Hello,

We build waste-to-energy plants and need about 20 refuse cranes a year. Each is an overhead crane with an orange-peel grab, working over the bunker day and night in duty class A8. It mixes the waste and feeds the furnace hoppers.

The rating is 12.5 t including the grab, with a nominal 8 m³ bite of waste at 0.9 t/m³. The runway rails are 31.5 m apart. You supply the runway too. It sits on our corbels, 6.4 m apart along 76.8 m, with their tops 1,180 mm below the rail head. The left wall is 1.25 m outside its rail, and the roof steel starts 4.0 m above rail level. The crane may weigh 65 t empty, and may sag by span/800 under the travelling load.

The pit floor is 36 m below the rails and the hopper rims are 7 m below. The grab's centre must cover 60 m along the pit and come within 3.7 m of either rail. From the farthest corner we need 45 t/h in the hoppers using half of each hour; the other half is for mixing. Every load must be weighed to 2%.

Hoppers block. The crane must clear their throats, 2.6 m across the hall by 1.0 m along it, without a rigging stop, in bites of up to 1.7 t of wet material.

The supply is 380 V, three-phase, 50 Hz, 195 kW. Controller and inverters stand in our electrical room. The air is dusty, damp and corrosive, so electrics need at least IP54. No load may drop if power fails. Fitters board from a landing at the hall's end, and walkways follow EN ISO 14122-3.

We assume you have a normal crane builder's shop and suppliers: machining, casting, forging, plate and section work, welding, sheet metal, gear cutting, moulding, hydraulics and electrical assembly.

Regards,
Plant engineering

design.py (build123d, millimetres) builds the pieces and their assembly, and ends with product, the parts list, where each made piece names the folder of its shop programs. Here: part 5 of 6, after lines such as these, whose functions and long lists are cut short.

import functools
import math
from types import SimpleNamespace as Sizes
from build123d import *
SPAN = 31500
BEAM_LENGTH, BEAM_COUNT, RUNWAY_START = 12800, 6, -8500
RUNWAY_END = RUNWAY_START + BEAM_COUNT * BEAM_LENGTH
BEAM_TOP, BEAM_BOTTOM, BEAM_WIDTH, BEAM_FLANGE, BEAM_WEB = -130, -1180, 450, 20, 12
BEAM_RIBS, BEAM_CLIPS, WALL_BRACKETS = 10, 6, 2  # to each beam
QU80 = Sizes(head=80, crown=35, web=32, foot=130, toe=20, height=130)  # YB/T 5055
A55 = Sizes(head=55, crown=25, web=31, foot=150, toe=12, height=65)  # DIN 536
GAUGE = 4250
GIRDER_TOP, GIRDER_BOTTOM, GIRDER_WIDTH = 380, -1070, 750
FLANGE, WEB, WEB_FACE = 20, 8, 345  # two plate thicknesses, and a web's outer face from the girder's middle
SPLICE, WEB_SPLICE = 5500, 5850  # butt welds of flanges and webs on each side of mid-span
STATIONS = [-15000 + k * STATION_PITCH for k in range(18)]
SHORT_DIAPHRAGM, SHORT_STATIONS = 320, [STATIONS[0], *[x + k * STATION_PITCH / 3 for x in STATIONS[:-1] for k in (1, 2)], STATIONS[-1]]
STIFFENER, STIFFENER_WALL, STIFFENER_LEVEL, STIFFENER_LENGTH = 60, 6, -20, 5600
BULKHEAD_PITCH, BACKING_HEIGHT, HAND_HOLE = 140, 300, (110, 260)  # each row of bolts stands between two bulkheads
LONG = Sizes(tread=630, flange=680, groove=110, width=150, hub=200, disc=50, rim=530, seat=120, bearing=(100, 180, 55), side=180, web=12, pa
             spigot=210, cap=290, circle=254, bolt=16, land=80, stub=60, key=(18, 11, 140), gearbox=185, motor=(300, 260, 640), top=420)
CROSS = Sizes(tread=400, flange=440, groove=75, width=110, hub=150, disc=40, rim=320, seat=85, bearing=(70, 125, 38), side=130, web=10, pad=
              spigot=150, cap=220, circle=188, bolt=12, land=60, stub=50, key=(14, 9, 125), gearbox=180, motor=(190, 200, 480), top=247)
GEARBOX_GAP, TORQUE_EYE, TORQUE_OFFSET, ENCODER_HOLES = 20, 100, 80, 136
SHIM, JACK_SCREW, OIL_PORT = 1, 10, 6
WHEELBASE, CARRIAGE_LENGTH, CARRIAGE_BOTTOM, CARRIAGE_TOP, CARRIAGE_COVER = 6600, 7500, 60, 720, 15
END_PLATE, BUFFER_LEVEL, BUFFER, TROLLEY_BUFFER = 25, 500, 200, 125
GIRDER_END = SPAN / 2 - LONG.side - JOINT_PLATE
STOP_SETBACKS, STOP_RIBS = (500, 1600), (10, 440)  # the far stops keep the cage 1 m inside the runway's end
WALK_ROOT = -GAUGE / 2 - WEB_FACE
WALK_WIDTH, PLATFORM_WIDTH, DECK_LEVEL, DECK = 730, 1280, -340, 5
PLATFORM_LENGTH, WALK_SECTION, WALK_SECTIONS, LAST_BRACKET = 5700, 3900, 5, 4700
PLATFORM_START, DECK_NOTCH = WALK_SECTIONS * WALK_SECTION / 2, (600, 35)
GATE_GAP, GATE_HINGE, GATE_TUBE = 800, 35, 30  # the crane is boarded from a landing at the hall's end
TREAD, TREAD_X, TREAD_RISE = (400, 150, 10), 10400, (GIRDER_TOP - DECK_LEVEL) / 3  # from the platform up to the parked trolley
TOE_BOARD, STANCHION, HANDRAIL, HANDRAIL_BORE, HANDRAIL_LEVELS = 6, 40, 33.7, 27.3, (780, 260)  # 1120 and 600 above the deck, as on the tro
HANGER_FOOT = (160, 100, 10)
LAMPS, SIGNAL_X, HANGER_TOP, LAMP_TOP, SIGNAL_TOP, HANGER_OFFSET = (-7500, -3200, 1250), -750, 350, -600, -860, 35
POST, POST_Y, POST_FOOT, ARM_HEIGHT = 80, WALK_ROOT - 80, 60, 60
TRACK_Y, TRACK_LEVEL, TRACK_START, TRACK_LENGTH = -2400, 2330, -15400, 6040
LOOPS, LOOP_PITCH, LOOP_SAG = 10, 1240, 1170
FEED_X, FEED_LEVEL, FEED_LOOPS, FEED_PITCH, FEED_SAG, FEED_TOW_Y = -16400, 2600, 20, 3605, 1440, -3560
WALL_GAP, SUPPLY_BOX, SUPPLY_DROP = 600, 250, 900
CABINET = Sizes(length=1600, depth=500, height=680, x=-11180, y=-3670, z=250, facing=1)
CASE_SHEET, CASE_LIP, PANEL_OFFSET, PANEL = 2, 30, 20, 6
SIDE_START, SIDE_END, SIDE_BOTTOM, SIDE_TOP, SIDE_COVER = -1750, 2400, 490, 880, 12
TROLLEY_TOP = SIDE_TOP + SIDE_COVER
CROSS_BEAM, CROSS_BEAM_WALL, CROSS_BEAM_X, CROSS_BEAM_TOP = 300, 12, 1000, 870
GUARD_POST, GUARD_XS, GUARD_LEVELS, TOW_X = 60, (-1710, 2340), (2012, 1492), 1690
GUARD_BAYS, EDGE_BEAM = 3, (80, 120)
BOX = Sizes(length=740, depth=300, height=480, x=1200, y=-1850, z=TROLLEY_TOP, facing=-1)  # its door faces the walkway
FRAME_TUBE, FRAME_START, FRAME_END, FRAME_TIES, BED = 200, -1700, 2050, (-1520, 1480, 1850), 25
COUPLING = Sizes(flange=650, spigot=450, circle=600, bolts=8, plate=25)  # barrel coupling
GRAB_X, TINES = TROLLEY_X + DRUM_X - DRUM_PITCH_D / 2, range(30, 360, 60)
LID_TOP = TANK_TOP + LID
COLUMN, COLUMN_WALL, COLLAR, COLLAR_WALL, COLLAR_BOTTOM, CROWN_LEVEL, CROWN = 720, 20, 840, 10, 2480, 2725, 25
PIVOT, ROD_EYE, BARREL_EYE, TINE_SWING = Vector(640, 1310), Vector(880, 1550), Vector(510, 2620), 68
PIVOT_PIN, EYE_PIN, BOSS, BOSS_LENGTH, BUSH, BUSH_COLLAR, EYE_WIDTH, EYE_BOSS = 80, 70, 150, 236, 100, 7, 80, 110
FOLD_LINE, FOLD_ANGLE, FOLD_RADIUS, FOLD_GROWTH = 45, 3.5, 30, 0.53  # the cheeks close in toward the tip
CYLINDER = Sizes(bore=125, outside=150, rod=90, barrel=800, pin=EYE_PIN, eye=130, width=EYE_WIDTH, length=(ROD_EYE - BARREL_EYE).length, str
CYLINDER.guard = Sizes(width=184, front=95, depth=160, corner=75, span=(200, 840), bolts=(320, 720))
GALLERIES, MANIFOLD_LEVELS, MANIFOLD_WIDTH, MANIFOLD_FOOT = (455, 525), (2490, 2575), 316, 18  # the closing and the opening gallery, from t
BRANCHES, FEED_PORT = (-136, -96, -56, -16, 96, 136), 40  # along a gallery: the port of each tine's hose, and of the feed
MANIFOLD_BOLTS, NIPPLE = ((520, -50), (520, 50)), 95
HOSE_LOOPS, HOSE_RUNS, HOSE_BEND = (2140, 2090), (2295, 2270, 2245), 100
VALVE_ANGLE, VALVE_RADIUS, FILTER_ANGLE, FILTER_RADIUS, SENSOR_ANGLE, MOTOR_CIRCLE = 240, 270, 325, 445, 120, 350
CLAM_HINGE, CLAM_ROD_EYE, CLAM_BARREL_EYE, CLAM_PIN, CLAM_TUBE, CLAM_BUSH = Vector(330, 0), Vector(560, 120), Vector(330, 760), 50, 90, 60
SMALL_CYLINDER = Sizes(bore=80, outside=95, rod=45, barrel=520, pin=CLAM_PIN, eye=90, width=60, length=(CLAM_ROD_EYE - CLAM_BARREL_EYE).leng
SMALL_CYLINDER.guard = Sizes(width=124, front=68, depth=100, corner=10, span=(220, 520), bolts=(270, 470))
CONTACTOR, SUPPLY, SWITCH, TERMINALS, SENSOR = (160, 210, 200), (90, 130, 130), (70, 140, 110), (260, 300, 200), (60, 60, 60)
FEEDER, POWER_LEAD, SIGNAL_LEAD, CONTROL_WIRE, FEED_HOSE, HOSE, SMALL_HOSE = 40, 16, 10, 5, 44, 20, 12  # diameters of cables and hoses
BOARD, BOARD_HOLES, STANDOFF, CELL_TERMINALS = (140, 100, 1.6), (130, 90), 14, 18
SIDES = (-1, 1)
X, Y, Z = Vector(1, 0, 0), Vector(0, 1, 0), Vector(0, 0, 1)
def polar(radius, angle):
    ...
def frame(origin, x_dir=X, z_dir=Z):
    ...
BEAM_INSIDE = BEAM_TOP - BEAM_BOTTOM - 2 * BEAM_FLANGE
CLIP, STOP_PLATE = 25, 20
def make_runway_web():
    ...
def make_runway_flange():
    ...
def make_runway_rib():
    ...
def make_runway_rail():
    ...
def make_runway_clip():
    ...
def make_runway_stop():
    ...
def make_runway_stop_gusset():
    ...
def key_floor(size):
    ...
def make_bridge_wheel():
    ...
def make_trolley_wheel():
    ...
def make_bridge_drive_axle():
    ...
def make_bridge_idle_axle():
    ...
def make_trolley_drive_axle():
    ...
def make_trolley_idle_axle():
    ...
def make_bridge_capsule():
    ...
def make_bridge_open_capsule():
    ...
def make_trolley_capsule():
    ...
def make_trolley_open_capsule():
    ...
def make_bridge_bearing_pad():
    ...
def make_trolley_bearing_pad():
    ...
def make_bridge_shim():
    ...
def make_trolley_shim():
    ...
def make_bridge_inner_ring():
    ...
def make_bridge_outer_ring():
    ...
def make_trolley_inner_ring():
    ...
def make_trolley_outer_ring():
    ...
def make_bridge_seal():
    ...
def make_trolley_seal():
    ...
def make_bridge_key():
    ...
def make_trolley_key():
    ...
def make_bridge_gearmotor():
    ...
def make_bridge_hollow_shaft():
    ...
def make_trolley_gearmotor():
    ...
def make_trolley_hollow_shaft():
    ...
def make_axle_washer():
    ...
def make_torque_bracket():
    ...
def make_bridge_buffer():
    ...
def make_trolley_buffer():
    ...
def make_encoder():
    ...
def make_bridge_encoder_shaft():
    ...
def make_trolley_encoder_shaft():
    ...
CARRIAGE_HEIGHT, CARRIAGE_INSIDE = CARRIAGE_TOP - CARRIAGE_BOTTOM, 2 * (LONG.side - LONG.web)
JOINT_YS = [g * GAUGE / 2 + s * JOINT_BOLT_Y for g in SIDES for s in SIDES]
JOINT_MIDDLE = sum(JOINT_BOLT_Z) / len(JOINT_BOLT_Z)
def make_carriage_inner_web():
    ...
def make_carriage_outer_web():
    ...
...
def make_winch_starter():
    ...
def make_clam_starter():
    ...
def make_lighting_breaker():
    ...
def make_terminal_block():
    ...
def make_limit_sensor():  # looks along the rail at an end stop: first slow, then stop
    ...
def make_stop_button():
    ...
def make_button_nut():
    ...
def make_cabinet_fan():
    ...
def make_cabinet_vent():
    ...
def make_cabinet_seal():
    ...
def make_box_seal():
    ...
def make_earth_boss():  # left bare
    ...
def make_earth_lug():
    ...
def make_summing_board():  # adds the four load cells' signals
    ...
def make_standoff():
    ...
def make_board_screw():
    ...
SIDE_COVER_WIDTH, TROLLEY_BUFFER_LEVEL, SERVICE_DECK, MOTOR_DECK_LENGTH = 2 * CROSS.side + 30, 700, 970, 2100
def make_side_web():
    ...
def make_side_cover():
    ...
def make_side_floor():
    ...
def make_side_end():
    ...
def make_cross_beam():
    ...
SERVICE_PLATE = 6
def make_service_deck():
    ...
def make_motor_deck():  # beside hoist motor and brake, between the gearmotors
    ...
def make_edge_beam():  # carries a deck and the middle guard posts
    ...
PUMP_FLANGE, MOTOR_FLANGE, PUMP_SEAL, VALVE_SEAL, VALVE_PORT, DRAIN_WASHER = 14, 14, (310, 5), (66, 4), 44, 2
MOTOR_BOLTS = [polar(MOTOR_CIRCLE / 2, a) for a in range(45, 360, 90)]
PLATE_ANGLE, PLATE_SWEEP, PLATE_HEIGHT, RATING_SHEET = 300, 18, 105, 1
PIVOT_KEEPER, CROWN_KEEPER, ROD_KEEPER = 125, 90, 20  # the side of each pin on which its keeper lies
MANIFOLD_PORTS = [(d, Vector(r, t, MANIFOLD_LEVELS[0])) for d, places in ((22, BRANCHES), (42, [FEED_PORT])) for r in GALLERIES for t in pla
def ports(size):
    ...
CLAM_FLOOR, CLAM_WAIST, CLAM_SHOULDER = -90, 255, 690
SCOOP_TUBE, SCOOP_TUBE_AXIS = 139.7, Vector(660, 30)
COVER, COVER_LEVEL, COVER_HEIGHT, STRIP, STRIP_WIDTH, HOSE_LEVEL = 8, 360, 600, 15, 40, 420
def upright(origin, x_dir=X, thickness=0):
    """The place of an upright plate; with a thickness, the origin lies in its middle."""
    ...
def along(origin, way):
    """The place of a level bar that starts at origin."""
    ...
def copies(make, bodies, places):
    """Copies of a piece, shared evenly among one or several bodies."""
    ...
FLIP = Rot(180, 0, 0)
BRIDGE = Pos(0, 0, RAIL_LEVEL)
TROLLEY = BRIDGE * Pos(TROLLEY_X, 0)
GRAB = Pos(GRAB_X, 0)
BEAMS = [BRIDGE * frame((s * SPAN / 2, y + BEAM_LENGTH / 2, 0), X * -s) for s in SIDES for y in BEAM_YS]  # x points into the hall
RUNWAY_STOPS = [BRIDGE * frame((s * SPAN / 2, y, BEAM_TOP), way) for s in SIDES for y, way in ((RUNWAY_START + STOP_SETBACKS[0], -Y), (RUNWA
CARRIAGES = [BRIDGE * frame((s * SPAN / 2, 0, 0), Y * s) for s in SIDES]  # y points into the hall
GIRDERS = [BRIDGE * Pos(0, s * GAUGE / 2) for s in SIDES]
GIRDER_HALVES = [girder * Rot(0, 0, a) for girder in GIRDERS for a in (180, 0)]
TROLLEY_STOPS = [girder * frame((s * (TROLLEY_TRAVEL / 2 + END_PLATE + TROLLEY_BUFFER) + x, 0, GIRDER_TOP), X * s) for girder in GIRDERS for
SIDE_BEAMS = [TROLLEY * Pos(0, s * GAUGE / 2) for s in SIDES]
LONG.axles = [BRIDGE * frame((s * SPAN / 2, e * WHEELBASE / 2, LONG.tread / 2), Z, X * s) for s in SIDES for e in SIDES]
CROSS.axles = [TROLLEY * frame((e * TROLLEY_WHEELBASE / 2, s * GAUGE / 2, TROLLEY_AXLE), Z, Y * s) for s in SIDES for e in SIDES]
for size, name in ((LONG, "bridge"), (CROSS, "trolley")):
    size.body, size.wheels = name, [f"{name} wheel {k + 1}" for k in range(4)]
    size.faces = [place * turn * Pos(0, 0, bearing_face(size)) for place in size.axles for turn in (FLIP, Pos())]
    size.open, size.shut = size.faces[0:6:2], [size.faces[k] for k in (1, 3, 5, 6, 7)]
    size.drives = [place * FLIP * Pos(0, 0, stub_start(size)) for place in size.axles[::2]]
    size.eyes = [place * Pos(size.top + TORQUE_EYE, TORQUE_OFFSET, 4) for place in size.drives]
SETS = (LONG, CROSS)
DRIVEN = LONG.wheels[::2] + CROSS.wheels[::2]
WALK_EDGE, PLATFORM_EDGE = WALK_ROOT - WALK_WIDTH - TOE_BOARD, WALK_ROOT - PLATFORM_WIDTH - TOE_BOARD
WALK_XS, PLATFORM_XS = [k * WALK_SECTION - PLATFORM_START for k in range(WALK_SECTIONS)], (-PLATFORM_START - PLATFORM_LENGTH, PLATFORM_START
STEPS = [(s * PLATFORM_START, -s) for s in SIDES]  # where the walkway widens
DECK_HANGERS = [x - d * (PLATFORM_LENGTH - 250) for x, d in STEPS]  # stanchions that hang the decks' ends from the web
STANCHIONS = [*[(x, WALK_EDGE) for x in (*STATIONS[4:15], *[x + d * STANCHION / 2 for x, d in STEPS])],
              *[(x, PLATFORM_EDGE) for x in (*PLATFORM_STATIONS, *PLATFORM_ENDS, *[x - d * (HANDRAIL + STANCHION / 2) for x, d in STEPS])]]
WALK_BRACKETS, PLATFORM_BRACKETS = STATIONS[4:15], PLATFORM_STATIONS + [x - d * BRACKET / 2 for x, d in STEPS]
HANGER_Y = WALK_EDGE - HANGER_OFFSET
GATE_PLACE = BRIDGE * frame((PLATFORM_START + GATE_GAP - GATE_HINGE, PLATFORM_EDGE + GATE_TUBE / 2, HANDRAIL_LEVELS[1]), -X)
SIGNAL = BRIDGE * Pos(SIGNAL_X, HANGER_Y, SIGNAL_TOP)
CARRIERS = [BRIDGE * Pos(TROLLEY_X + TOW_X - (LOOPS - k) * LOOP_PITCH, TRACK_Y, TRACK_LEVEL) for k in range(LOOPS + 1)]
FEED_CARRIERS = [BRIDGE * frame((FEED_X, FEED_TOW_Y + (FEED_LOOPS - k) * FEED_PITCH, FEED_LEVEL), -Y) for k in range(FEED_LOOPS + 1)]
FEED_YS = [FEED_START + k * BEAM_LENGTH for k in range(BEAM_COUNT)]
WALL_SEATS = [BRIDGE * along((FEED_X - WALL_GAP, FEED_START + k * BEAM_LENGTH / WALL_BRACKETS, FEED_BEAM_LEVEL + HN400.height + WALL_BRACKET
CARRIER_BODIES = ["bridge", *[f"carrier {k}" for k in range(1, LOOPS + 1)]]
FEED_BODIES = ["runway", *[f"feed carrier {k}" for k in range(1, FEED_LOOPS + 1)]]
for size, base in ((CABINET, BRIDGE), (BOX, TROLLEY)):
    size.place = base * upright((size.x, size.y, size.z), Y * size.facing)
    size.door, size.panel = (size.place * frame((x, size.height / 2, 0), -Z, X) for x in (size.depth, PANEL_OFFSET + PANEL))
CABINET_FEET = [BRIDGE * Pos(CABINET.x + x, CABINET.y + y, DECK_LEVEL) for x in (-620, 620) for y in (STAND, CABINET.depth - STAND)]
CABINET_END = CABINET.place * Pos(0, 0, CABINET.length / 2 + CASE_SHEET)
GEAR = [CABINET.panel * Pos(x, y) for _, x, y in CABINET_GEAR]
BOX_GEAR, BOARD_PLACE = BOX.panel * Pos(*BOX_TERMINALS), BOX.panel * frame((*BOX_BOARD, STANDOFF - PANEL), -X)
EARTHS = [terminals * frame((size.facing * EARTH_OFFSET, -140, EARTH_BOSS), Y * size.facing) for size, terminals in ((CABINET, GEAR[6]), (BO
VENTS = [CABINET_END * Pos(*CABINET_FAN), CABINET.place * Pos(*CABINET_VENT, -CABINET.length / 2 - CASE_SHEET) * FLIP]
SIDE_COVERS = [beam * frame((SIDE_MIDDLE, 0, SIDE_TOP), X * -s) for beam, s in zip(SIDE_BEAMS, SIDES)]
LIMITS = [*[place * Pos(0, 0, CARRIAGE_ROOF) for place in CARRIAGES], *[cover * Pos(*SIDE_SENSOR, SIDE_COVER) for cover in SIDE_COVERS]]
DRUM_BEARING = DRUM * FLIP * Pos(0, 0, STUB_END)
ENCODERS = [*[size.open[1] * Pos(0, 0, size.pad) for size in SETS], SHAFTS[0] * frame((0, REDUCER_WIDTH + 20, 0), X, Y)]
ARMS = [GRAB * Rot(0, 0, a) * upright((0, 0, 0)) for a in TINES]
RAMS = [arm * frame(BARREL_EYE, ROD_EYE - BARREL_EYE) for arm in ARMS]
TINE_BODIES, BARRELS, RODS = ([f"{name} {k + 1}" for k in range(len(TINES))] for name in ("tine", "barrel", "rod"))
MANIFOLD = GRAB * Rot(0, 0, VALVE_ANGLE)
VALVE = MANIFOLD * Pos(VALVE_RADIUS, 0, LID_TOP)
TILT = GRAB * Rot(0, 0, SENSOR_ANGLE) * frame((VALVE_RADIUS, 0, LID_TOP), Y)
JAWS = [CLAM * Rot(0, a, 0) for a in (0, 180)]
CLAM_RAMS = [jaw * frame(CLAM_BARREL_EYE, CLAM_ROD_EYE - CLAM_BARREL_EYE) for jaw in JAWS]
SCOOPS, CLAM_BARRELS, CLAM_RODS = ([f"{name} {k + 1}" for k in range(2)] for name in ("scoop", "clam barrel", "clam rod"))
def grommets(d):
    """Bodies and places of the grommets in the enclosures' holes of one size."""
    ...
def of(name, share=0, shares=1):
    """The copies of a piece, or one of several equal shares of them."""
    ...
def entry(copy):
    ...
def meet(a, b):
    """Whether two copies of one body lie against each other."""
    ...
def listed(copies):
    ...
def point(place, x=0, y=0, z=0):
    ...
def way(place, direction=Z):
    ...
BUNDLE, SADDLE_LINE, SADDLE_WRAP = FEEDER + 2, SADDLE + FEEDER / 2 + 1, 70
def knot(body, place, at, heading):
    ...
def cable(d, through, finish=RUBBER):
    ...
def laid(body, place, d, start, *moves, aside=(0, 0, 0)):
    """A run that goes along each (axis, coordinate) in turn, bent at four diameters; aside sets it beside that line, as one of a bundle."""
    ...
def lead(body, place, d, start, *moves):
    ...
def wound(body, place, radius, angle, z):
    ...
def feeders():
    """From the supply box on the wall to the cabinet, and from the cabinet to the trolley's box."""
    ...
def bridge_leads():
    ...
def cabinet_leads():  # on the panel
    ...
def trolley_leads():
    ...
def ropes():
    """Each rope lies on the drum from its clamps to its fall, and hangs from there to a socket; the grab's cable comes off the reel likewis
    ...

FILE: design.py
def tine_hose(n, k):
    """From a gallery to a cylinder in a hanging loop; the hoses of the three far tines first run round the back of the column, in cleats."""
    port, start = ports(CYLINDER)[k], Vector(GALLERIES[k], BRANCHES[n], MANIFOLD_LEVELS[0] - NIPPLE)
    through, bottom = [knot("grab", MANIFOLD, start, -Z)], HOSE_LOOPS[k]
    if n < len(HOSE_RUNS):
        radius, level, last = COLUMN / 2 + (k + 0.5) * (HOSE + 4), HOSE_RUNS[n], TINES[n] + 45
        inward = (polar(radius + 20, -45) - Vector(start.X, start.Y)).normalized()
        through.append(knot("grab", MANIFOLD, start + (inward - Z) * (start.Z - level), inward))
        through += [knot("grab", GRAB, polar(radius, a) + Z * level, polar(1, a - 90)) for a in range(VALVE_ANGLE - 60, last - 1, -15)]
        bottom -= HOSE_BEND / 2
    here, bend = Vector(through[-1][1]), Vector(point(RAMS[n], *port + Z * (70 + 10 * k))) - Z * 75
    across = Vector(bend.X - here.X, bend.Y - here.Y)
    low, reach = Vector(here.X, here.Y, bottom) + across / 2, max(across.length / 2, HOSE_BEND)
    if n < len(HOSE_RUNS):
        low += across / 6
    sides = [knot("grab", Pos(), low + across.normalized() * s * reach + Z * reach, Z * s) for s in SIDES if reach < 1.5 * HOSE_BEND]
    return cable(HOSE, [*through, *sides[:1], knot("grab", Pos(), low, across), *sides[1:], knot(BARRELS[n], Pos(), bend, Z), knot(BARRELS[n], RAMS[n], port, -Z)])


def grab_lines():
    found = [tine_hose(n, k) for n in range(len(TINES)) for k in range(2)]
    found += [cable(FEED_HOSE, [knot("grab", VALVE, (30, -s * VALVE_PORT, 240), Z), knot("grab", MANIFOLD, p - Z * NIPPLE, Z)]) for s, (_, p) in zip(SIDES, MANIFOLD_PORTS[-2:])]
    found.append(lead("grab", VALVE, FEED_HOSE, (120 - VALVE_RADIUS, -VALVE_PORT, -380), (X, 0), (Z, 0)))  # pump to valve block
    found.append(lead("grab", VALVE, FEED_HOSE, (0, VALVE_PORT, 0), (Z, -480)))  # return, under the oil
    box, solenoid, sensor = [Vector(255, s * 90, LID_TOP + 280) for s in SIDES], (-25, 88, 280), Vector(0, 0, SENSOR[2])
    found.append(cable(SIGNAL_LEAD, [knot("grab", VALVE, solenoid, Y), wound("grab", GRAB, VALVE_RADIUS, VALVE_ANGLE + 60, box[0].Z), knot("grab", GRAB, box[0], Y)]))
    found.append(cable(SIGNAL_LEAD, [knot("grab", GRAB, box[1], Y), wound("grab", GRAB, VALVE_RADIUS, SENSOR_ANGLE - 40, box[1].Z), knot("grab", TILT, sensor, -Z)]))
    for jaw, ram, body in zip(JAWS, CLAM_RAMS, CLAM_BARRELS):
        for k, port in enumerate(ports(SMALL_CYLINDER)):
            out = laid("clamshell", jaw, SMALL_HOSE - 3, (128, CLAM_FLOOR + BED + 300, -22 * SIDES[k]), (Y, HOSE_LEVEL), (X, 290 + 30 * k), (Z, 110), (Y, 480))
            found.append(cable(SMALL_HOSE, [*out, knot(body, ram, port + Vector(45, -20, 50), (-1, 0.5, 0)), knot(body, ram, port, -Z)]))
    return found


def cables():
    earths = [cable(12, laid(body, earth, 12, (0, 38, 7.5), (Y, EARTH_OFFSET - TERMINALS[0] / 2)), "#8fae2a plastic") for body, earth in zip(("bridge", "trolley"), EARTHS)]
    return ropes() + feeders() + bridge_leads() + cabinet_leads() + trolley_leads() + grab_lines() + earths


# Order of assembly

def put(copies, direction=Z, travel=1500):
    return [{"put": listed(copies), "from": list(direction), "travel": travel}]


def each(copies, direction=Z, travel=1500):
    return [step for copy in listed(copies) for step in put([copy], direction, travel)]


def axial(copies, travel=150, direction=Z):
    """Each copy goes in along an axis of its own; those that share a way go in together."""
    ways = {}
    for copy in listed(copies):
        ways.setdefault(tuple(way(entry(copy)[0], direction)), []).append(copy)
    return [step for towards, together in ways.items() for step in put(together, towards, travel)]


def swung(copies, *moves):
    return [{"put": listed(copies), "path": [list(move) for move in moves]}]


def bolts(name, held, travel=80):
    """The bolts of one size that lie against the copies held."""
    return axial([bolt for bolt in listed(name) if any(meet(bolt, copy) for copy in listed(held))], travel)


def group(name, steps, *moves):
    return [{"group": name, "steps": steps}, *swung(["@" + name], *moves)]


def wheel_steps(size, k):
    """The two wheels of one end carriage or side beam."""
    name, bolt = size.body.capitalize(), "Flange bolt" if size is LONG else "Cap bolt"
    shims, inner, outer = (of(f"{name} {piece}")[4 * k:4 * k + 4] for piece in ("shim", "inner ring", "outer ring"))
    capsules = [copy for copy in listed(f"{name} capsule, {name} open capsule") if any(meet(copy, under) for under in shims)]
    return [*put(of(f"{name} wheel", k, 2), -Z, 900), *axial(of(f"{name} drive axle", k, 2) + of(f"{name} idle axle", k, 2), 800), *axial(inner + outer, 400),
            *axial(shims, 400), *axial(capsules, 400), *bolts(bolt, capsules)]


def running_gear(size):
    name, k = size.body.capitalize(), SETS.index(size)
    return [*axial(f"{name} seal", 300), *axial(f"{name} key", 60),
            *[step for pair in zip(of(f"{name} gearmotor"), of(f"{name} hollow shaft")) for step in swung(list(pair), way(entry(pair[0])[0], Z * 200), Z * 800)],
            *bolts("Foot bolt", f"{name} gearmotor"), *axial(of("Axle washer", k, 2), 80), *bolts("Flange bolt", of("Axle washer", k, 2)),
            *axial([f"Encoder-{k + 1}", f"{name} encoder shaft-1", *of(f"{name} buffer")]), *put(of("Limit sensor", k, 2), Z, 200), *bolts("Small bolt", [f"Encoder-{k + 1}", *of("Limit sensor", k, 2)])]


def pinned(pins, travel, leave=0):
    """Pins with their keepers; leave is the way from which a keeper comes, in degrees from its slot."""
    keepers = [keeper for keeper in of("Keeper") if any((entry(keeper)[0].position - entry(p)[0].position).length < PIVOT_PIN for p in listed(pins))]
    slid = [step for k in keepers for step in swung([k], *[way(entry(k)[0], move) for move in (X * 10, Z * 30, polar(1000, leave))])]
    return [*axial(pins, travel), *slid, *bolts("Keeper bolt", keepers)]


def runway_steps():
    return [*each(of("Runway flange", 0, 2)), *each("Runway web"), *each(of("Runway flange", 1, 2)), *axial("Runway rib", 400, X), *each("Runway rail"), *put("Runway clip"),
            *put("Runway stop"), *put("Runway stop gusset"), *put("Wall bracket, Supply box"), *axial("Wall bracket cap"), *each("Feed beam, Feed track", -Z, 500),
            *put(["End clamp-2"], Y, 800), *put(of("Cable carrier")[LOOPS - 1:], -Y, RUNWAY_END - RUNWAY_START)]


def girder_steps(k):
    top, bottom = of("Middle flange", k, 2)
    steps = [*put([top]), *put(of("Top end flange", k, 2)), *put(of("Diaphragm", k, 2) + of("Short diaphragm", k, 2), -Z)]
    for n, s in zip((2 * k, 2 * k + 1), SIDES):
        steps += group(f"web {n + 1}", [*put(of("Middle web", n, 4)), *put(of("End web", n, 4)), *each(of("Web stiffener", n, 4), Y * -s, 200)], Y * s * 500)
    steps += [*put([bottom], -Z), *put(of("Bottom end flange", k, 2), -Z), *axial(of("Joint plate", k, 2)), *each(of("Trolley rail", k, 2)),
              *put(of("Trolley clip", k, 2) + of("Rail stop", k, 2)), *put(of("Trolley stop", k, 2)), *put(of("Trolley stop gusset", k, 2))]
    if k == 0:
        rails = listed("Return rail, Gate rail, Walkway rail, Platform rail")
        steps += [*put(listed("Bracket pad, Post foot") + of("Tread")[:2], -Y), *put("Walkway bracket, Platform bracket", -Y), *each("Walkway deck, Platform deck, Walkway toe board, Platform toe board", -Y),
                  *put("Return toe board, End toe board, Festoon post"), *swung("Stanchion foot", Y * -150, Z * 1500), *put("Post brace", -Y), *put("Festoon arm"),
                  *each("Festoon track", Y), *put("Stanchion"), *each(rails[1::2] + rails[::2]),
                  *put("Hanger lug", -Y), *put("Lamp hanger, Signal hanger"), *put("Hanger handle, Lamp plate, Signal hood", -Y), *put("Cabinet foot"), *put("Cabinet leg"),
                  *group("cabinet", [*put("Cabinet case"), *put("Cabinet panel", X, 1700), *put("Cabinet left end", -X), *put("Cabinet right end", X), *put("Cabinet roof"), *put(["Earth boss-1"], Y)], Z * 3000)]
    return steps


def plug_steps(body):
    return axial([cap for cap in of("Rail plug") if entry(cap)[1] == body], 60)


def carriage_steps(k):
    return [*put(of("Carriage cover", k, 2)), *put(of("Carriage inner web", k, 2), -Z), *put(of("Carriage bulkhead", k, 2), -Z), *put(of("Backing plate", k, 2), X * SIDES[k]),
            *put(of("Carriage outer web", k, 2), X * SIDES[k]), *put(of("Carriage floor", k, 2), -Z), *axial(of("Carriage end", k, 2)), *axial(of("Bridge bearing pad")[4 * k:4 * k + 4]),
            *put(of("Torque bracket", k, 4)), *(each("Feed mast, Feed arm, Feed plate") if k == 0 else []), *wheel_steps(LONG, k)]


def bridge_steps():
    gear = [*listed("Contactor, Power supply, Network switch, Control module, Safety relay, Brake starter, Grab starter, Winch starter, Clam starter, Lighting breaker"), *of("Terminal block")[:2]]
    return [*group("left carriage", carriage_steps(0), Z * 2000), *group("near girder", girder_steps(0), X * 2000), *group("far girder", girder_steps(1), X * 2000),
            *group("right carriage", carriage_steps(1), X * 2000), *bolts("Girder bolt", "Joint plate", 200), *axial(of("Lock nut")[:-2], 450), *running_gear(LONG),
            *plug_steps("bridge"), *swung("Gate hinge, Gate leaf", Y * 300, Z * 1500), *put("Floodlight, Signal unit", -Z), *bolts("Keeper bolt", "Floodlight, Signal unit"), *put(gear, Y, 520), *bolts("Small bolt", gear, 620),
            *put(["Earth lug-1"], Y, 520), *bolts("Keeper bolt", ["Earth lug-1"]), *axial("Stop button, Cabinet fan, Cabinet vent"), *swung("Button nut", X * -60, Y * 400), *bolts("Large grommet, Small grommet", "Cabinet left end, Cabinet right end"),
            *group("sealed cabinet door", each("Cabinet door, Cabinet seal", -Y), Y * 20, Z * -40, Y * 400), *bolts("Door screw", "Cabinet door, Cabinet fan, Cabinet vent"),
            *put(["End clamp-1"], -X, 500), *put(of("Cable carrier")[:LOOPS - 1], X, SPAN)]


def side_beam_steps(k):
    inner, outer = of("Side web", k, 2)
    return [*put([inner]), *(put("Outrigger stub", Y) if k else []), *put([outer], Y), *put(of("Side cover", k, 2)),
            *put(of("Side floor", k, 2), -Z), *axial(of("Side end", k, 2)), *axial(of("Trolley bearing pad", k, 2))]


def hoist_steps():
    drum = [*put("Drum shell"), *axial("Drum disc", 400), *axial("Tail hub", 400),
            *axial("Drum flange, Drive flange"), *axial("Drum coupling", 400), *bolts("Head bolt", "Drum coupling"),
            *axial("Drum stub", 400), *put("Drum sprocket", -Y, 300), *axial(["Sprocket screw-1"]), *axial("Rope clamp"), *bolts("Foot bolt", "Rope clamp")]
    reel = [*put("Reel shaft"), *put(["Reel cheek-1"], Y), *put("Reel core", Y), *put(["Reel cheek-2"], Y), *put(["Pillow block-1", "Pillow insert-1"], -Y),
            *put(["Pillow block-2", "Pillow insert-2"], Y), *put("Slip ring case, Slip ring rotor", Y), *put("Reel sprocket", -Y), *axial([*of("Set screw"), "Sprocket screw-2", "Tube plug-5", "Reel grommet-1"])]
    return [*put("Hoist bed"), *put("Frame beam", -Z), *put("Frame tie", -Z), *put("Cell pad", -Z), *put("Pedestal, Motor stool, Reel stand, Guard stay, Lower guard stay"),
            *put("Pedestal gusset, Reel stand cap"), *[step for s, guard in zip(SIDES, of("Rope guard")) for step in swung([guard], X * -s * 60, Z * 1500)],
            *axial("Guard bar", 200, -X), *axial(of("Tube plug")[:4], 60),
            *axial(["Bridge bearing pad-9"], 400), *put("Hoist brake"), *bolts("Foot bolt", "Hoist brake"), *group("rope drum", drum, Z * 41, Y * 60, Z * 1500),
            *axial(["Bridge inner ring-9", "Bridge outer ring-9"], 400), *axial(["Bridge shim-9"], 400), *axial(["Bridge capsule-6"], 400), *bolts("Flange bolt", ["Bridge capsule-6"]),
            *put("Reducer case, Reducer output, Reducer third shaft, Reducer second shaft, Reducer input", Y), *bolts("Machine bolt", "Reducer case"),
            *swung("Brake coupling", Y * -400, Z * 1000), *swung("Hoist motor, Hoist rotor", Y * -200, Z * 1000),
            *swung(of("Machine bolt")[-4:-2], Z * 72, X * -250, Z * 1000), *swung(of("Machine bolt")[-2:], Z * 72, X * 100, Z * 1000),
            *group("cable reel", reel, Z * 1500), *bolts("Flange bolt", "Pillow block, Slip ring case"), {"put": ["Reel chain-1"], "in_place": "opened"},
            *put("Chain guard"), *axial([bolt for bolt in of("Keeper bolt") if meet(bolt, "Chain guard-1")], 800),
            *axial(["Encoder-3", "Trolley encoder shaft-2", "Laser scanner-1", "Top limit sensor-1"], 300), *bolts("Small bolt", ["Encoder-3", "Laser scanner-1", "Top limit sensor-1"])]


def trolley_steps():
    cage = [*put("Outrigger"), *put("Winch beam"), *put("Winch bed"), *put("Cage beam", -Z), *put("Cage post", -Z), *put("Cage tie, Cage long bar", -Z, 2000), *put("Cage short bar", -Z, 2000),
            *axial("Cage guide, Far guide", 80, X), *axial("Guide rib", 200, X)]
    box = [*put("Box case"), *put("Box panel", X, 900), *put("Box left end", X), *put("Box right end", -X), *put(["Earth boss-2"], -Y)]
    return [*group("near side beam", side_beam_steps(0), Z * 1000), *put("Cross beam, Edge beam", Y), *group("far side beam", side_beam_steps(1), Y * 1000), *group("cage", cage, Y * 1000),
            *put(listed("Service deck, Motor deck, Guard post, Tow post") + of("Torque bracket", 1, 2)), *put("Guard toe board, Side toe board, Near toe board"), *put(["Tread-3"], -Y),
            *put("Side rail, Near rail"), *put("Guard rail, Tow plate, Cell seat"), *put("Guide pin"),
            *group("trolley box", box, Z * 2000), *put("Standoff", -Y, 400), *put(["Summing board-1", "Terminal block-3"], -Y, 400),
            *put("Board screw", -Y, 400), *bolts("Small bolt", ["Terminal block-3"]), *bolts("Large grommet, Small grommet", "Box left end, Box right end"),
            *put(["Earth lug-2"], -Y, 400), *bolts("Keeper bolt", ["Earth lug-2"]),
            *group("sealed box door", each("Box door, Box seal", Y), Y * -400), *bolts("Door screw", "Box door"), *wheel_steps(CROSS, 0), *wheel_steps(CROSS, 1), *running_gear(CROSS),
            *plug_steps("trolley"), *put("Load cell"), *bolts("Cap bolt", "Load cell"), *group("hoist unit", hoist_steps(), Z * 2000), *put("Winch case, Winch drum"), *bolts("Foot bolt", "Winch case"),
            *axial(["Top limit sensor-2"], 300), *bolts("Small bolt", ["Top limit sensor-2"])]


def clam_steps():
    steps = [*put(["Clam frame-1"]), *put("Clam floor, Clam yoke, Hinge tube", Y), *axial("Clam beam", 900, X), *put(["Clam frame-2"], Y), *axial("Cover strip, Clam head plate, Clam lid", 400),
             *swung("Clam power pack", Z * 120, X * 900), *[step for s, bolt in zip(SIDES, of("Cap bolt")[-6:-4]) for step in swung([bolt], Z * 200, X * s * 900)],
             *axial("Clam cover", 400), *bolts("Keeper bolt", "Clam cover"),
             *axial(listed("Clam rating plate, Clam type plate, Hinge bush, Clam socket") + of("Grease nipple")[-2:] + of("Small grommet")[-1:]), *axial(of("Shackle pin")[-2:]),
             *axial("Clam barrel, Clam rod", 600, Y), *pinned("Clam pin", 600), *axial("Clam guard", 400, Y), *bolts("Keeper bolt", "Clam guard")]
    for k, jaw in enumerate(JAWS):
        scoop = [*put(of("Scoop tube", k, 2)), *put(of("Scoop lug", k, 2), way(jaw, (CLAM_ROD_EYE - SCOOP_TUBE_AXIS).normalized())),
                 *put(of("Scoop back", k, 2), way(jaw, X)), *put(of("Scoop cheek", k, 2))]
        steps += group(f"scoop {k + 1}", scoop, way(jaw, X * 900))
    return steps + pinned("Scoop pin", 800)


def tine_steps(k):
    def own(names):
        return [c for name in names.split(", ") for c in of(name, k, len(TINES))]
    outward = way(ARMS[k], polar(1, FOLD_LINE))
    return [*put(own("Tine shell")), *put(own("Left cheek, Right cheek"), outward), *axial(own("Pivot boss"), 600), *put(own("Eye boss")), *put(own("Tine back"), outward),
            *put(own("Tine tip"), -Z), *put(own("Left wing"), way(ARMS[k], Vector(0.6, 0.4, -0.7))), *put(own("Right wing"), way(ARMS[k], Vector(0.6, 0.4, 0.7))),
            *put(own("Wing end"), way(ARMS[k], Vector(-0.6, 0.8))), *axial([*own("Pivot bush"), of("Grease nipple")[k]], 400)]


def grab_steps():
    steps = [*put("Tank shell"), *put("Tank rib"), *put("Tank lid"), *each("Tank floor, Drain boss, Drain washer", -Z), *axial("Pivot lug", 400, X), *put("Column"),
             *put("Cable arm", X), *group("crown", [*put("Crown plate"), *each("Collar, Crown ring", -Z), *axial("Crown lug", 400, X)], Z * 1000), *put("Rating plate", polar(1, PLATE_ANGLE), 500),
             *group("distributor", [*put("Manifold"), *put("Feed nipple, Hose nipple", -Z, 100)], polar(600, VALVE_ANGLE)),
             *swung(of("Cap bolt")[-2:], Z * -60, polar(600, VALVE_ANGLE)), *axial("Sight glass"), *axial(of("Keeper bolt")[-1:]), *each("Valve seal, Pump seal, Pump, Grab motor"),
             *[step for bolt, p in zip(of("Flange bolt")[-4:], MOTOR_BOLTS) for step in swung([bolt], Z * 48, p / 2, Z * 1200)], *swung("Valve block", Z * 170, polar(600, VALVE_ANGLE)), *bolts("Cap bolt", "Valve block"),
             *swung("Tilt sensor", Z * 170, polar(600, SENSOR_ANGLE)), *bolts("Small bolt", "Tilt sensor"), *swung("Breather", Z * 40, polar(600, FILTER_ANGLE)), *put("Cable grip"),
             *group("head frame", [*put("Head floor"), *put("Head chain plate"), *put("Head side plate")], Z * 500), *axial(of("Head bolt")[:-COUPLING.bolts], 250),
             *axial("Cylinder barrel, Cylinder rod", 900, Vector(1, 0).rotate(Axis.Z, (ROD_EYE - BARREL_EYE).get_angle(X))), *pinned("Crown pin", 160, -CROWN_KEEPER),
             *axial("Cylinder guard", 400, Y), *bolts("Keeper bolt", "Cylinder guard")]
    for k, arm in enumerate(ARMS):
        steps += group(f"tine {k + 1}", tine_steps(k), way(arm, X * 1000))
    return [*steps, *pinned("Pivot pin", 320, -90 - PIVOT_KEEPER), *pinned("Rod pin", 240, 90 - ROD_KEEPER),
            *put("Sling clevis, Master link, Sling chain, Shackle"), *axial(of("Shackle pin")[:4]), *put("Rope rocker"), *axial(of("Shackle pin")[4:6]),
            *put("Wedge socket, Rope clip"), *axial(of("Shackle pin")[6:-2])]


def order():
    return [*runway_steps(), *group("bridge", bridge_steps(), Z * 6000), *put(["Towing carrier-2"], -Y, 10000), *put(of("Lock nut")[-1:], Z, 500), *axial(["Tow bolt-2"]),
            *group("trolley", trolley_steps(), Z * 300, Y * 400, Z * 6000), *put(["Towing carrier-1"], X, 20000), *put(of("Lock nut")[-2:-1], Z, 500), *axial(["Tow bolt-1"]),
            *group("clamshell", clam_steps(), Z * -3000), *group("grab", grab_steps(), Z * -3000)]


if __name__ == "__main__":
    assembly = Compound(children=[
        *copies(make_runway_web, "runway", (beam * upright((0, 0, (BEAM_TOP + BEAM_BOTTOM) / 2), Y, BEAM_WEB) for beam in BEAMS)),  # Runway web
        *copies(make_runway_flange, "runway", (beam * frame((0, 0, z), Y) for z in (BEAM_BOTTOM, BEAM_TOP - BEAM_FLANGE) for beam in BEAMS)),  # Runway flange
        *copies(make_runway_rib, "runway", (beam * upright((BEAM_WEB / 2, ((k + 0.5) / BEAM_RIBS - 0.5) * BEAM_LENGTH, BEAM_BOTTOM + BEAM_FLANGE), X, BEAM_WEB) for beam in BEAMS for k in range(BEAM_RIBS))),  # Runway rib
        *copies(make_runway_rib, "runway", (stop * upright((x, s * BEAM_WEB / 2, -BEAM_INSIDE - BEAM_FLANGE), Y * s, BEAM_WEB) for stop in RUNWAY_STOPS for x in STOP_RIBS for s in SIDES)),  # Runway rib
        *copies(make_runway_rail, "runway", (beam * along((0, -BEAM_LENGTH / 2, BEAM_TOP), Y) for beam in BEAMS)),  # Runway rail
        *copies(make_runway_clip, "runway", (beam * frame((0, ((k + 0.5) / BEAM_CLIPS - 0.5) * BEAM_LENGTH, BEAM_TOP), X * s) * upright((QU80.foot / 2, 0, 0), X, CLIP) for beam in BEAMS for k in range(BEAM_CLIPS) for s in SIDES)),  # Runway clip
        *copies(make_runway_stop, "runway", (stop * upright((0, 0, 0), Y) for stop in RUNWAY_STOPS)),  # Runway stop
        *copies(make_runway_stop_gusset, "runway", (stop * upright((STOP_PLATE, s * 120, 0), X, STOP_PLATE) for stop in RUNWAY_STOPS for s in SIDES)),  # Runway stop gusset
        *copies(make_feed_track, "runway", (BRIDGE * along((FEED_X, y, FEED_LEVEL), Y) for y in FEED_YS)),  # Feed track
        *copies(make_feed_beam, "runway", (BRIDGE * along((FEED_X, y, FEED_BEAM_LEVEL), Y) for y in FEED_YS)),  # Feed beam
        *copies(make_wall_bracket, "runway", WALL_SEATS),  # Wall bracket
        *copies(make_wall_bracket_cap, "runway", (seat * Pos(0, 0, WALL_BRACKET_REACH) for seat in WALL_SEATS)),  # Wall bracket cap
        *copies(make_supply_box, "runway", FEED_CARRIERS[0] * along((-SADDLE_LINE, -WALL_GAP, -SUPPLY_DROP), Y)),  # Supply box

        *copies(make_carriage_inner_web, "bridge", (c * upright((-CARRIAGE_LENGTH / 2, LONG.side, CARRIAGE_BOTTOM)) for c in CARRIAGES)),  # Carriage inner web
        *copies(make_carriage_outer_web, "bridge", (c * upright((-CARRIAGE_LENGTH / 2, LONG.web - LONG.side, CARRIAGE_BOTTOM)) for c in CARRIAGES)),  # Carriage outer web
        *copies(make_carriage_cover, "bridge", (c * Pos(0, 0, CARRIAGE_TOP) for c in CARRIAGES)),  # Carriage cover
        *copies(make_carriage_floor, "bridge", (c * Pos(0, 0, CARRIAGE_BOTTOM - CARRIAGE_COVER) for c in CARRIAGES)),  # Carriage floor
        *copies(make_carriage_bulkhead, "bridge", (c * upright((y + s * BULKHEAD_PITCH / 2, 0, CARRIAGE_BOTTOM + CARRIAGE_HEIGHT / 2), Y, LONG.web) for c in CARRIAGES for y in JOINT_YS for s in SIDES)),  # Carriage bulkhead
        *copies(make_backing_plate, "bridge", (c * upright((y, CARRIAGE_INSIDE / 2, JOINT_MIDDLE)) for c in CARRIAGES for y in JOINT_YS)),  # Backing plate
        *copies(make_carriage_end, "bridge", (c * upright((s * CARRIAGE_LENGTH / 2, 0, CARRIAGE_BOTTOM), Y * s) for c in CARRIAGES for s in SIDES)),  # Carriage end
        *copies(make_bridge_buffer, "bridge", (c * along((s * (CARRIAGE_LENGTH / 2 + END_PLATE), 0, BUFFER_LEVEL), X * s) for c in CARRIAGES for s in SIDES)),  # Bridge buffer
        *copies(make_bridge_bearing_pad, ["bridge"] * 8 + ["trolley"], (face * Pos(0, 0, -SHIM - LONG.pad) for face in (*LONG.faces, DRUM_BEARING))),  # Bridge bearing pad
        *copies(make_bridge_shim, ["bridge"] * 8 + ["trolley"], (face * Pos(0, 0, -SHIM) for face in (*LONG.faces, DRUM_BEARING))),  # Bridge shim
        *copies(make_bridge_wheel, LONG.wheels, LONG.axles),  # Bridge wheel
        *copies(make_bridge_drive_axle, LONG.wheels[::2], LONG.axles[::2]),  # Bridge drive axle
        *copies(make_bridge_idle_axle, LONG.wheels[1::2], LONG.axles[1::2]),  # Bridge idle axle
        *copies(make_bridge_inner_ring, sorted(LONG.wheels * 2) + ["drum"], (*LONG.faces, DRUM_BEARING)),  # Bridge inner ring
        *copies(make_bridge_outer_ring, ["bridge"] * 8 + ["trolley"], (*LONG.faces, DRUM_BEARING)),  # Bridge outer ring
        *copies(make_bridge_capsule, ["bridge"] * 5 + ["trolley"], (*LONG.shut, DRUM_BEARING)),  # Bridge capsule
        *copies(make_bridge_open_capsule, "bridge", LONG.open),  # Bridge open capsule
        *copies(make_bridge_seal, "bridge", (face * Pos(0, 0, LONG.pad - 12) for face in LONG.open[::2])),  # Bridge seal
        *copies(make_bridge_key, LONG.wheels[::2], (drive * frame((key_floor(LONG), 0, LONG.gearbox / 2), Z, X) for drive in LONG.drives)),  # Bridge key
        *copies(make_bridge_gearmotor, "bridge", LONG.drives),  # Bridge gearmotor
        *copies(make_bridge_hollow_shaft, LONG.wheels[::2], LONG.drives),  # Bridge hollow shaft
        *copies(make_axle_washer, DRIVEN, (drive * Pos(0, 0, size.gearbox) for size in SETS for drive in size.drives)),  # Axle washer
        *copies(make_torque_bracket, ["bridge", "trolley"], (eye * frame((-TORQUE_EYE, 0, 0), Z, Y) for size in SETS for eye in size.eyes)),  # Torque bracket
        *copies(make_encoder, ["bridge", "trolley", "trolley"], ENCODERS),  # Encoder
        *copies(make_bridge_encoder_shaft, LONG.wheels[1], ENCODERS[0]),  # Bridge encoder shaft
        *copies(make_trolley_encoder_shaft, [CROSS.wheels[1], "drum"], ENCODERS[1:]),  # Trolley encoder shaft

        *copies(make_middle_flange, "bridge", (girder * Pos(0, 0, z) for girder in GIRDERS for z in (WEB_TOP, GIRDER_BOTTOM))),  # Middle flange
        *copies(make_top_end_flange, "bridge", (half * Pos((SPLICE + GIRDER_END) / 2, 0, WEB_TOP) for half in GIRDER_HALVES)),  # Top end flange
        *copies(make_bottom_end_flange, "bridge", (half * upright((0, 0, 0), X, GIRDER_WIDTH) for half in GIRDER_HALVES)),  # Bottom end flange
        *copies(make_middle_web, "bridge", (half * upright((0, WEB_FACE, (WEB_TOP + WEB_BOTTOM) / 2)) for half in GIRDER_HALVES)),  # Middle web
        *copies(make_end_web, "bridge", (half * upright((0, WEB_FACE - WEB / 2, 0), X * s, WEB) for half in GIRDER_HALVES for s in SIDES)),  # End web
        *copies(make_web_stiffener, "bridge", (half * along(((k - 1.5) * STIFFENER_LENGTH, WEB_FACE - WEB, STIFFENER_LEVEL), -X) for half in GIRDER_HALVES for k in range(5))),  # Web stiffener
        *copies(make_diaphragm, "bridge", (girder * upright((x, 0, WEB_TOP), Y, WEB) for girder in GIRDERS for x in STATIONS[1:-1])),  # Diaphragm
        *copies(make_short_diaphragm, "bridge", (girder * upright((x, 0, WEB_TOP - SHORT_DIAPHRAGM / 2), Y, WEB) for girder in GIRDERS for x in SHORT_STATIONS)),  # Short diaphragm
        *copies(make_joint_plate, "bridge", (half * upright((GIRDER_END, 0, 0), Y) for half in GIRDER_HALVES)),  # Joint plate
        *copies(make_trolley_rail, "bridge", (girder * along(((k - 1.5) * TROLLEY_RAIL, 0, GIRDER_TOP), X) for girder in GIRDERS for k in range(3))),  # Trolley rail
        *copies(make_rail_stop, "bridge", (half * Pos(1.5 * TROLLEY_RAIL + RAIL_STOP / 2, 0, GIRDER_TOP) for half in GIRDER_HALVES)),  # Rail stop
        *copies(make_trolley_clip, "bridge", (girder * frame((x, 0, GIRDER_TOP), Y * s) * upright((A55.foot / 2, 0, 0), X, CLIP) for girder in GIRDERS for x in STATIONS for s in SIDES)),  # Trolley clip
        *copies(make_trolley_stop, "bridge", (stop * upright((0, 0, 0), Y) for stop in TROLLEY_STOPS)),  # Trolley stop
        *copies(make_trolley_stop_gusset, "bridge", (stop * upright((STOP_PLATE, s * 120, 0), X, STOP_PLATE) for stop in TROLLEY_STOPS for s in SIDES)),  # Trolley stop gusset

        *copies(make_bracket_pad, "bridge", (BRIDGE * upright((x, WALK_ROOT, DECK_LEVEL - DECK - BRACKET_PAD_HEIGHT / 2)) for x in WALK_BRACKETS + PLATFORM_BRACKETS)),  # Bracket pad
        *copies(make_walkway_bracket, "bridge", (BRIDGE * upright((x, WALK_ROOT, DECK_LEVEL - DECK), -Y, BRACKET) for x in WALK_BRACKETS)),  # Walkway bracket
        *copies(make_platform_bracket, "bridge", (BRIDGE * upright((x, WALK_ROOT, DECK_LEVEL - DECK), -Y, BRACKET) for x in PLATFORM_BRACKETS)),  # Platform bracket
        *copies(make_walkway_deck, "bridge", (BRIDGE * Pos(x + WALK_SECTION / 2, WALK_ROOT - WALK_WIDTH / 2, DECK_LEVEL - DECK) for x in WALK_XS)),  # Walkway deck
        *copies(make_platform_deck, "bridge", (BRIDGE * frame((x, WALK_ROOT, DECK_LEVEL - DECK / 2), X * -d, Z * -d) * Pos(0, 0, -DECK / 2) for x, d in STEPS)),  # Platform deck
        *copies(make_walkway_toe_board, "bridge", (BRIDGE * upright((x + WALK_SECTION / 2, WALK_EDGE + TOE_BOARD, TOE_LEVEL)) for x in WALK_XS)),  # Walkway toe board
        *copies(make_platform_toe_board, "bridge", (BRIDGE * upright((x + PLATFORM_LENGTH / 2, PLATFORM_EDGE + TOE_BOARD, TOE_LEVEL)) for x in PLATFORM_XS)),  # Platform toe board
        *copies(make_return_toe_board, "bridge", (BRIDGE * upright((x, WALK_ROOT - (PLATFORM_WIDTH + WALK_WIDTH) / 2, DECK_LEVEL + TOE_RISE / 2), Y * -d) for x, d in STEPS)),  # Return toe board
        *copies(make_end_toe_board, "bridge", (BRIDGE * upright((x - d * PLATFORM_LENGTH, WALK_ROOT - (PLATFORM_WIDTH + DECK_NOTCH[1]) / 2, DECK_LEVEL + TOE_RISE / 2), Y * d) for x, d in STEPS)),  # End toe board
        *copies(make_tread, "bridge", (BRIDGE * Pos(TREAD_X, WALK_ROOT - TREAD[1] / 2, DECK_LEVEL + k * TREAD_RISE - TREAD[2]) for k in (1, 2))),  # Tread
        *copies(make_tread, "trolley", SIDE_BEAMS[0] * Pos(SIDE_END - TREAD[0] / 2 - 20, -CROSS.side - TREAD[1] / 2, GIRDER_TOP + TREAD_RISE)),  # Tread
        *copies(make_stanchion, "bridge", (BRIDGE * Pos(x, y - STANCHION / 2, TOE_LEVEL - TOE_HEIGHT / 2) for x, y in STANCHIONS)),  # Stanchion
        *copies(make_stanchion, "bridge", (BRIDGE * Pos(x, POST_Y + (POST - STANCHION) / 2, DECK_LEVEL + HANGER_FOOT[2]) for x in DECK_HANGERS)),  # Stanchion
        *copies(make_stanchion_foot, "bridge", (BRIDGE * Pos(x, WALK_ROOT - DECK_NOTCH[1] - HANGER_FOOT[1] / 2, DECK_LEVEL) for x in DECK_HANGERS)),  # Stanchion foot
        *copies(make_walkway_rail, "bridge", (BRIDGE * along((x, WALK_EDGE + HANDRAIL / 2, z), X) for x in WALK_XS for z in HANDRAIL_LEVELS)),  # Walkway rail
        *copies(make_platform_rail, "bridge", (BRIDGE * along((PLATFORM_XS[0], PLATFORM_EDGE + HANDRAIL / 2, z), X) for z in HANDRAIL_LEVELS)),  # Platform rail
        *copies(make_gate_rail, "bridge", (BRIDGE * along((PLATFORM_START + GATE_GAP, PLATFORM_EDGE + HANDRAIL / 2, z), X) for z in HANDRAIL_LEVELS)),  # Gate rail
        *copies(make_gate_hinge, "bridge", GATE_PLACE),  # Gate hinge
        *copies(make_gate_leaf, "gate", GATE_PLACE),  # Gate leaf
        *copies(make_return_rail, "bridge", (BRIDGE * along((x - d * HANDRAIL / 2, WALK_EDGE, z - HANDRAIL), -Y) for x, d in STEPS for z in HANDRAIL_LEVELS)),  # Return rail
        *copies(make_lamp_hanger, "bridge", (BRIDGE * Pos(x, HANGER_Y, LAMP_TOP + LAMP_PLATE) for x in LAMPS)),  # Lamp hanger
        *copies(make_lamp_plate, "bridge", (BRIDGE * Pos(x, HANGER_Y, LAMP_TOP) for x in LAMPS)),  # Lamp plate
        *copies(make_floodlight, "bridge", (BRIDGE * Pos(x, HANGER_Y, LAMP_TOP) for x in LAMPS)),  # Floodlight
        *copies(make_hanger_handle, "bridge", (BRIDGE * along((x - 150, HANGER_Y, HANGER_TOP + HANDRAIL / 2), X) for x in (*LAMPS, SIGNAL_X))),  # Hanger handle
        *copies(make_hanger_lug, "bridge", (BRIDGE * Pos(x, WALK_EDGE, z) for x in (*LAMPS, SIGNAL_X) for z in (DECK_LEVEL, DECK_LEVEL + TOE_RISE - 2 * BRACKET))),  # Hanger lug
        *copies(make_signal_hanger, "bridge", SIGNAL),  # Signal hanger
        *copies(make_signal_hood, "bridge", SIGNAL * along((0, 0, 0), X)),  # Signal hood
        *copies(make_signal_unit, "bridge", SIGNAL * Pos(0, 0, -HOOD)),  # Signal unit

        *copies(make_post_foot, "bridge", (BRIDGE * Pos(x, (WALK_ROOT + POST_Y + POST / 2) / 2, POST_FOOT + 20) for x in STATIONS + DECK_HANGERS)),  # Post foot
        *copies(make_festoon_post, "bridge", (BRIDGE * Pos(x, POST_Y, POST_FOOT) for x in STATIONS)),  # Festoon post
        *copies(make_festoon_arm, "bridge", (BRIDGE * along((x, POST_Y + POST / 2, ARM_LEVEL + ARM_HEIGHT / 2), Y) for x in STATIONS)),  # Festoon arm
        *copies(make_post_brace, "bridge", BRIDGE * frame(BRACE_FOOT + Y * (POST_Y - POST / 2 - 20), Y, BRACE_HEAD - BRACE_FOOT)),  # Post brace
        *copies(make_festoon_track, "bridge", (BRIDGE * along((TRACK_START + k * TRACK_LENGTH, TRACK_Y, TRACK_LEVEL), X) for k in range(5))),  # Festoon track
        *copies(make_end_clamp, ["bridge", "runway"], (CARRIERS[0], FEED_CARRIERS[0])),  # End clamp
        *copies(make_cable_carrier, CARRIER_BODIES[1:-1] + FEED_BODIES[1:-1], CARRIERS[1:-1] + FEED_CARRIERS[1:-1]),  # Cable carrier
        *copies(make_towing_carrier, [CARRIER_BODIES[-1], FEED_BODIES[-1]], (CARRIERS[-1], FEED_CARRIERS[-1])),  # Towing carrier
        *copies(make_tow_post, "trolley", SIDE_BEAMS[0] * Pos(TOW_X, 0, TROLLEY_TOP)),  # Tow post
        *copies(make_tow_plate, "trolley", CARRIERS[-1] * upright((0, TOW_LUG + TOW_PLATE, -TOW_DROP - TOW_HOLE))),  # Tow plate
        *copies(make_feed_mast, "bridge", BRIDGE * Pos(-SPAN / 2, FEED_TOW_Y, CARRIAGE_ROOF)),  # Feed mast
        *copies(make_feed_arm, "bridge", FEED_CARRIERS[-1] * along((0, TOW_LUG + TOW_PLATE, -160), Y)),  # Feed arm
        *copies(make_feed_plate, "bridge", FEED_CARRIERS[-1] * upright((0, TOW_LUG + TOW_PLATE, -TOW_DROP - TOW_HOLE))),  # Feed plate

        *copies(make_cabinet_foot, "bridge", CABINET_FEET),  # Cabinet foot
        *copies(make_cabinet_leg, "bridge", (foot * Pos(0, 0, STAND_FOOT) for foot in CABINET_FEET)),  # Cabinet leg
        *copies(make_cabinet_case, "bridge", CABINET.place),  # Cabinet case
        *copies(make_cabinet_left_end, "bridge", CABINET.place * Pos(0, 0, -CABINET.length / 2 - CASE_SHEET)),  # Cabinet left end
        *copies(make_cabinet_right_end, "bridge", CABINET.place * Pos(0, 0, CABINET.length / 2)),  # Cabinet right end
        *copies(make_cabinet_roof, "bridge", CABINET.place * Pos(0, CABINET.height, -CABINET.length / 2 - 40)),  # Cabinet roof
        *copies(make_cabinet_panel, "bridge", CABINET.panel * Pos(0, 0, -PANEL)),  # Cabinet panel
        *copies(make_cabinet_door, "bridge", CABINET.door),  # Cabinet door
        *copies(make_contactor, "bridge", GEAR[1]),  # Contactor
        *copies(make_power_supply, "bridge", GEAR[2]),  # Power supply
        *copies(make_network_switch, "bridge", GEAR[3]),  # Network switch
        *copies(make_control_module, "bridge", GEAR[4]),  # Control module
        *copies(make_safety_relay, "bridge", GEAR[5]),  # Safety relay
        *copies(make_brake_starter, "bridge", GEAR[7]),  # Brake starter
        *copies(make_grab_starter, "bridge", GEAR[8]),  # Grab starter
        *copies(make_winch_starter, "bridge", GEAR[9]),  # Winch starter
        *copies(make_clam_starter, "bridge", GEAR[10]),  # Clam starter
        *copies(make_lighting_breaker, "bridge", GEAR[11]),  # Lighting breaker
        *copies(make_terminal_block, ["bridge", "bridge", "trolley"], (GEAR[0], GEAR[6], BOX_GEAR)),  # Terminal block
        *copies(make_stop_button, "bridge", CABINET_END * Pos(*STOP_BUTTON)),  # Stop button
        *copies(make_button_nut, "bridge", CABINET_END * Pos(*STOP_BUTTON, -CASE_SHEET) * FLIP),  # Button nut
        *copies(make_cabinet_fan, "bridge", VENTS[0]),  # Cabinet fan
        *copies(make_cabinet_vent, "bridge", VENTS[1]),  # Cabinet vent
        *copies(make_cabinet_seal, "bridge", CABINET.door),  # Cabinet seal
        *copies(make_box_seal, "trolley", BOX.door),  # Box seal
        *copies(make_earth_boss, ["bridge", "trolley"], (earth * Pos(0, 0, -EARTH_BOSS) for earth in EARTHS)),  # Earth boss
        *copies(make_earth_lug, ["bridge", "trolley"], EARTHS),  # Earth lug
        *copies(make_limit_sensor, ["bridge", "trolley"], LIMITS),  # Limit sensor
        *copies(make_box_case, "trolley", BOX.place),  # Box case
        *copies(make_box_left_end, "trolley", BOX.place * Pos(0, 0, -BOX.length / 2 - CASE_SHEET)),  # Box left end
        *copies(make_box_right_end, "trolley", BOX.place * Pos(0, 0, BOX.length / 2)),  # Box right end
        *copies(make_box_panel, "trolley", BOX.panel * Pos(0, 0, -PANEL)),  # Box panel
        *copies(make_box_door, "trolley", BOX.door),  # Box door
        *copies(make_standoff, "trolley", (BOARD_PLACE * Pos(x, y, -STANDOFF) for x, y in BOARD_POSTS)),  # Standoff
        *copies(make_summing_board, "trolley", BOARD_PLACE),  # Summing board
        *copies(make_board_screw, "trolley", (BOARD_PLACE * Pos(x, y, BOARD[2]) for x, y in BOARD_POSTS)),  # Board screw
        *copies(make_door_screw, ["bridge", "trolley"], (size.door * Pos(x, y, CASE_SHEET) for size in (CABINET, BOX) for x, y in door_screws(size))),  # Door screw
        *copies(make_door_screw, "bridge", (place * Pos(s * FAN_SCREWS / 2, 0, CASE_SHEET) for place in VENTS for s in SIDES)),  # Door screw
        *copies(make_large_grommet, *grommets(LARGE_HOLE)),  # Large grommet
        *copies(make_small_grommet, *grommets(SMALL_HOLE)),  # Small grommet

        *copies(make_side_web, "trolley", (beam * upright((SIDE_START, y, SIDE_BOTTOM)) for beam in SIDE_BEAMS for y in (CROSS.web - CROSS.side, CROSS.side))),  # Side web
        *copies(make_side_cover, "trolley", SIDE_COVERS),  # Side cover
        *copies(make_side_floor, "trolley", (beam * Pos(0, 0, SIDE_BOTTOM - SIDE_COVER) for beam in SIDE_BEAMS)),  # Side floor
        *copies(make_side_end, "trolley", (beam * upright((x, 0, SIDE_BOTTOM), Y * s) for beam in SIDE_BEAMS for s, x in zip(SIDES, (SIDE_START, SIDE_END)))),  # Side end
        *copies(make_trolley_buffer, "trolley", (beam * along((x + s * END_PLATE, 0, TROLLEY_BUFFER_LEVEL), X * s) for beam in SIDE_BEAMS for s, x in zip(SIDES, (SIDE_START, SIDE_END)))),  # Trolley buffer
        *copies(make_trolley_bearing_pad, "trolley", (face * Pos(0, 0, -SHIM - CROSS.pad) for face in CROSS.faces)),  # Trolley bearing pad
        *copies(make_trolley_shim, "trolley", (face * Pos(0, 0, -SHIM) for face in CROSS.faces)),  # Trolley shim
        *copies(make_trolley_wheel, CROSS.wheels, CROSS.axles),  # Trolley wheel
        *copies(make_trolley_drive_axle, CROSS.wheels[::2], CROSS.axles[::2]),  # Trolley drive axle
        *copies(make_trolley_idle_axle, CROSS.wheels[1::2], CROSS.axles[1::2]),  # Trolley idle axle
        *copies(make_trolley_inner_ring, CROSS.wheels, CROSS.faces),  # Trolley inner ring
        *copies(make_trolley_outer_ring, "trolley", CROSS.faces),  # Trolley outer ring
        *copies(make_trolley_capsule, "trolley", CROSS.shut),  # Trolley capsule
        *copies(make_trolley_open_capsule, "trolley", CROSS.open),  # Trolley open capsule
        *copies(make_trolley_seal, "trolley", (face * Pos(0, 0, CROSS.pad - 12) for face in CROSS.open[::2])),  # Trolley seal
        *copies(make_trolley_key, CROSS.wheels[::2], (drive * frame((key_floor(CROSS), 0, CROSS.gearbox / 2), Z, X) for drive in CROSS.drives)),  # Trolley key
        *copies(make_trolley_gearmotor, "trolley", CROSS.drives),  # Trolley gearmotor
        *copies(make_trolley_hollow_shaft, CROSS.wheels[::2], CROSS.drives),  # Trolley hollow shaft
        *copies(make_cross_beam, "trolley", (SIDE_BEAMS[0] * along((s * CROSS_BEAM_X, CROSS.side, CROSS_BEAM_TOP - CROSS_BEAM / 2), Y) for s in SIDES)),  # Cross beam
        *copies(make_edge_beam, "trolley", (SIDE_BEAMS[0] * along((x, CROSS.side, SIDE_TOP - EDGE_BEAM[1] / 2), Y) for x in GUARD_XS)),  # Edge beam
        *copies(make_service_deck, "trolley", TROLLEY * upright((GUARD_XS[1] - EDGE_BEAM[0] / 2 - SERVICE_DECK, 0, TROLLEY_TOP - SERVICE_PLATE), X, GAUGE - SIDE_COVER_WIDTH)),  # Service deck
        *copies(make_motor_deck, "trolley", TROLLEY * upright((GUARD_XS[0] + EDGE_BEAM[0] / 2, 0, TROLLEY_TOP - SERVICE_PLATE), X, MOTOR_DECK_LENGTH)),  # Motor deck
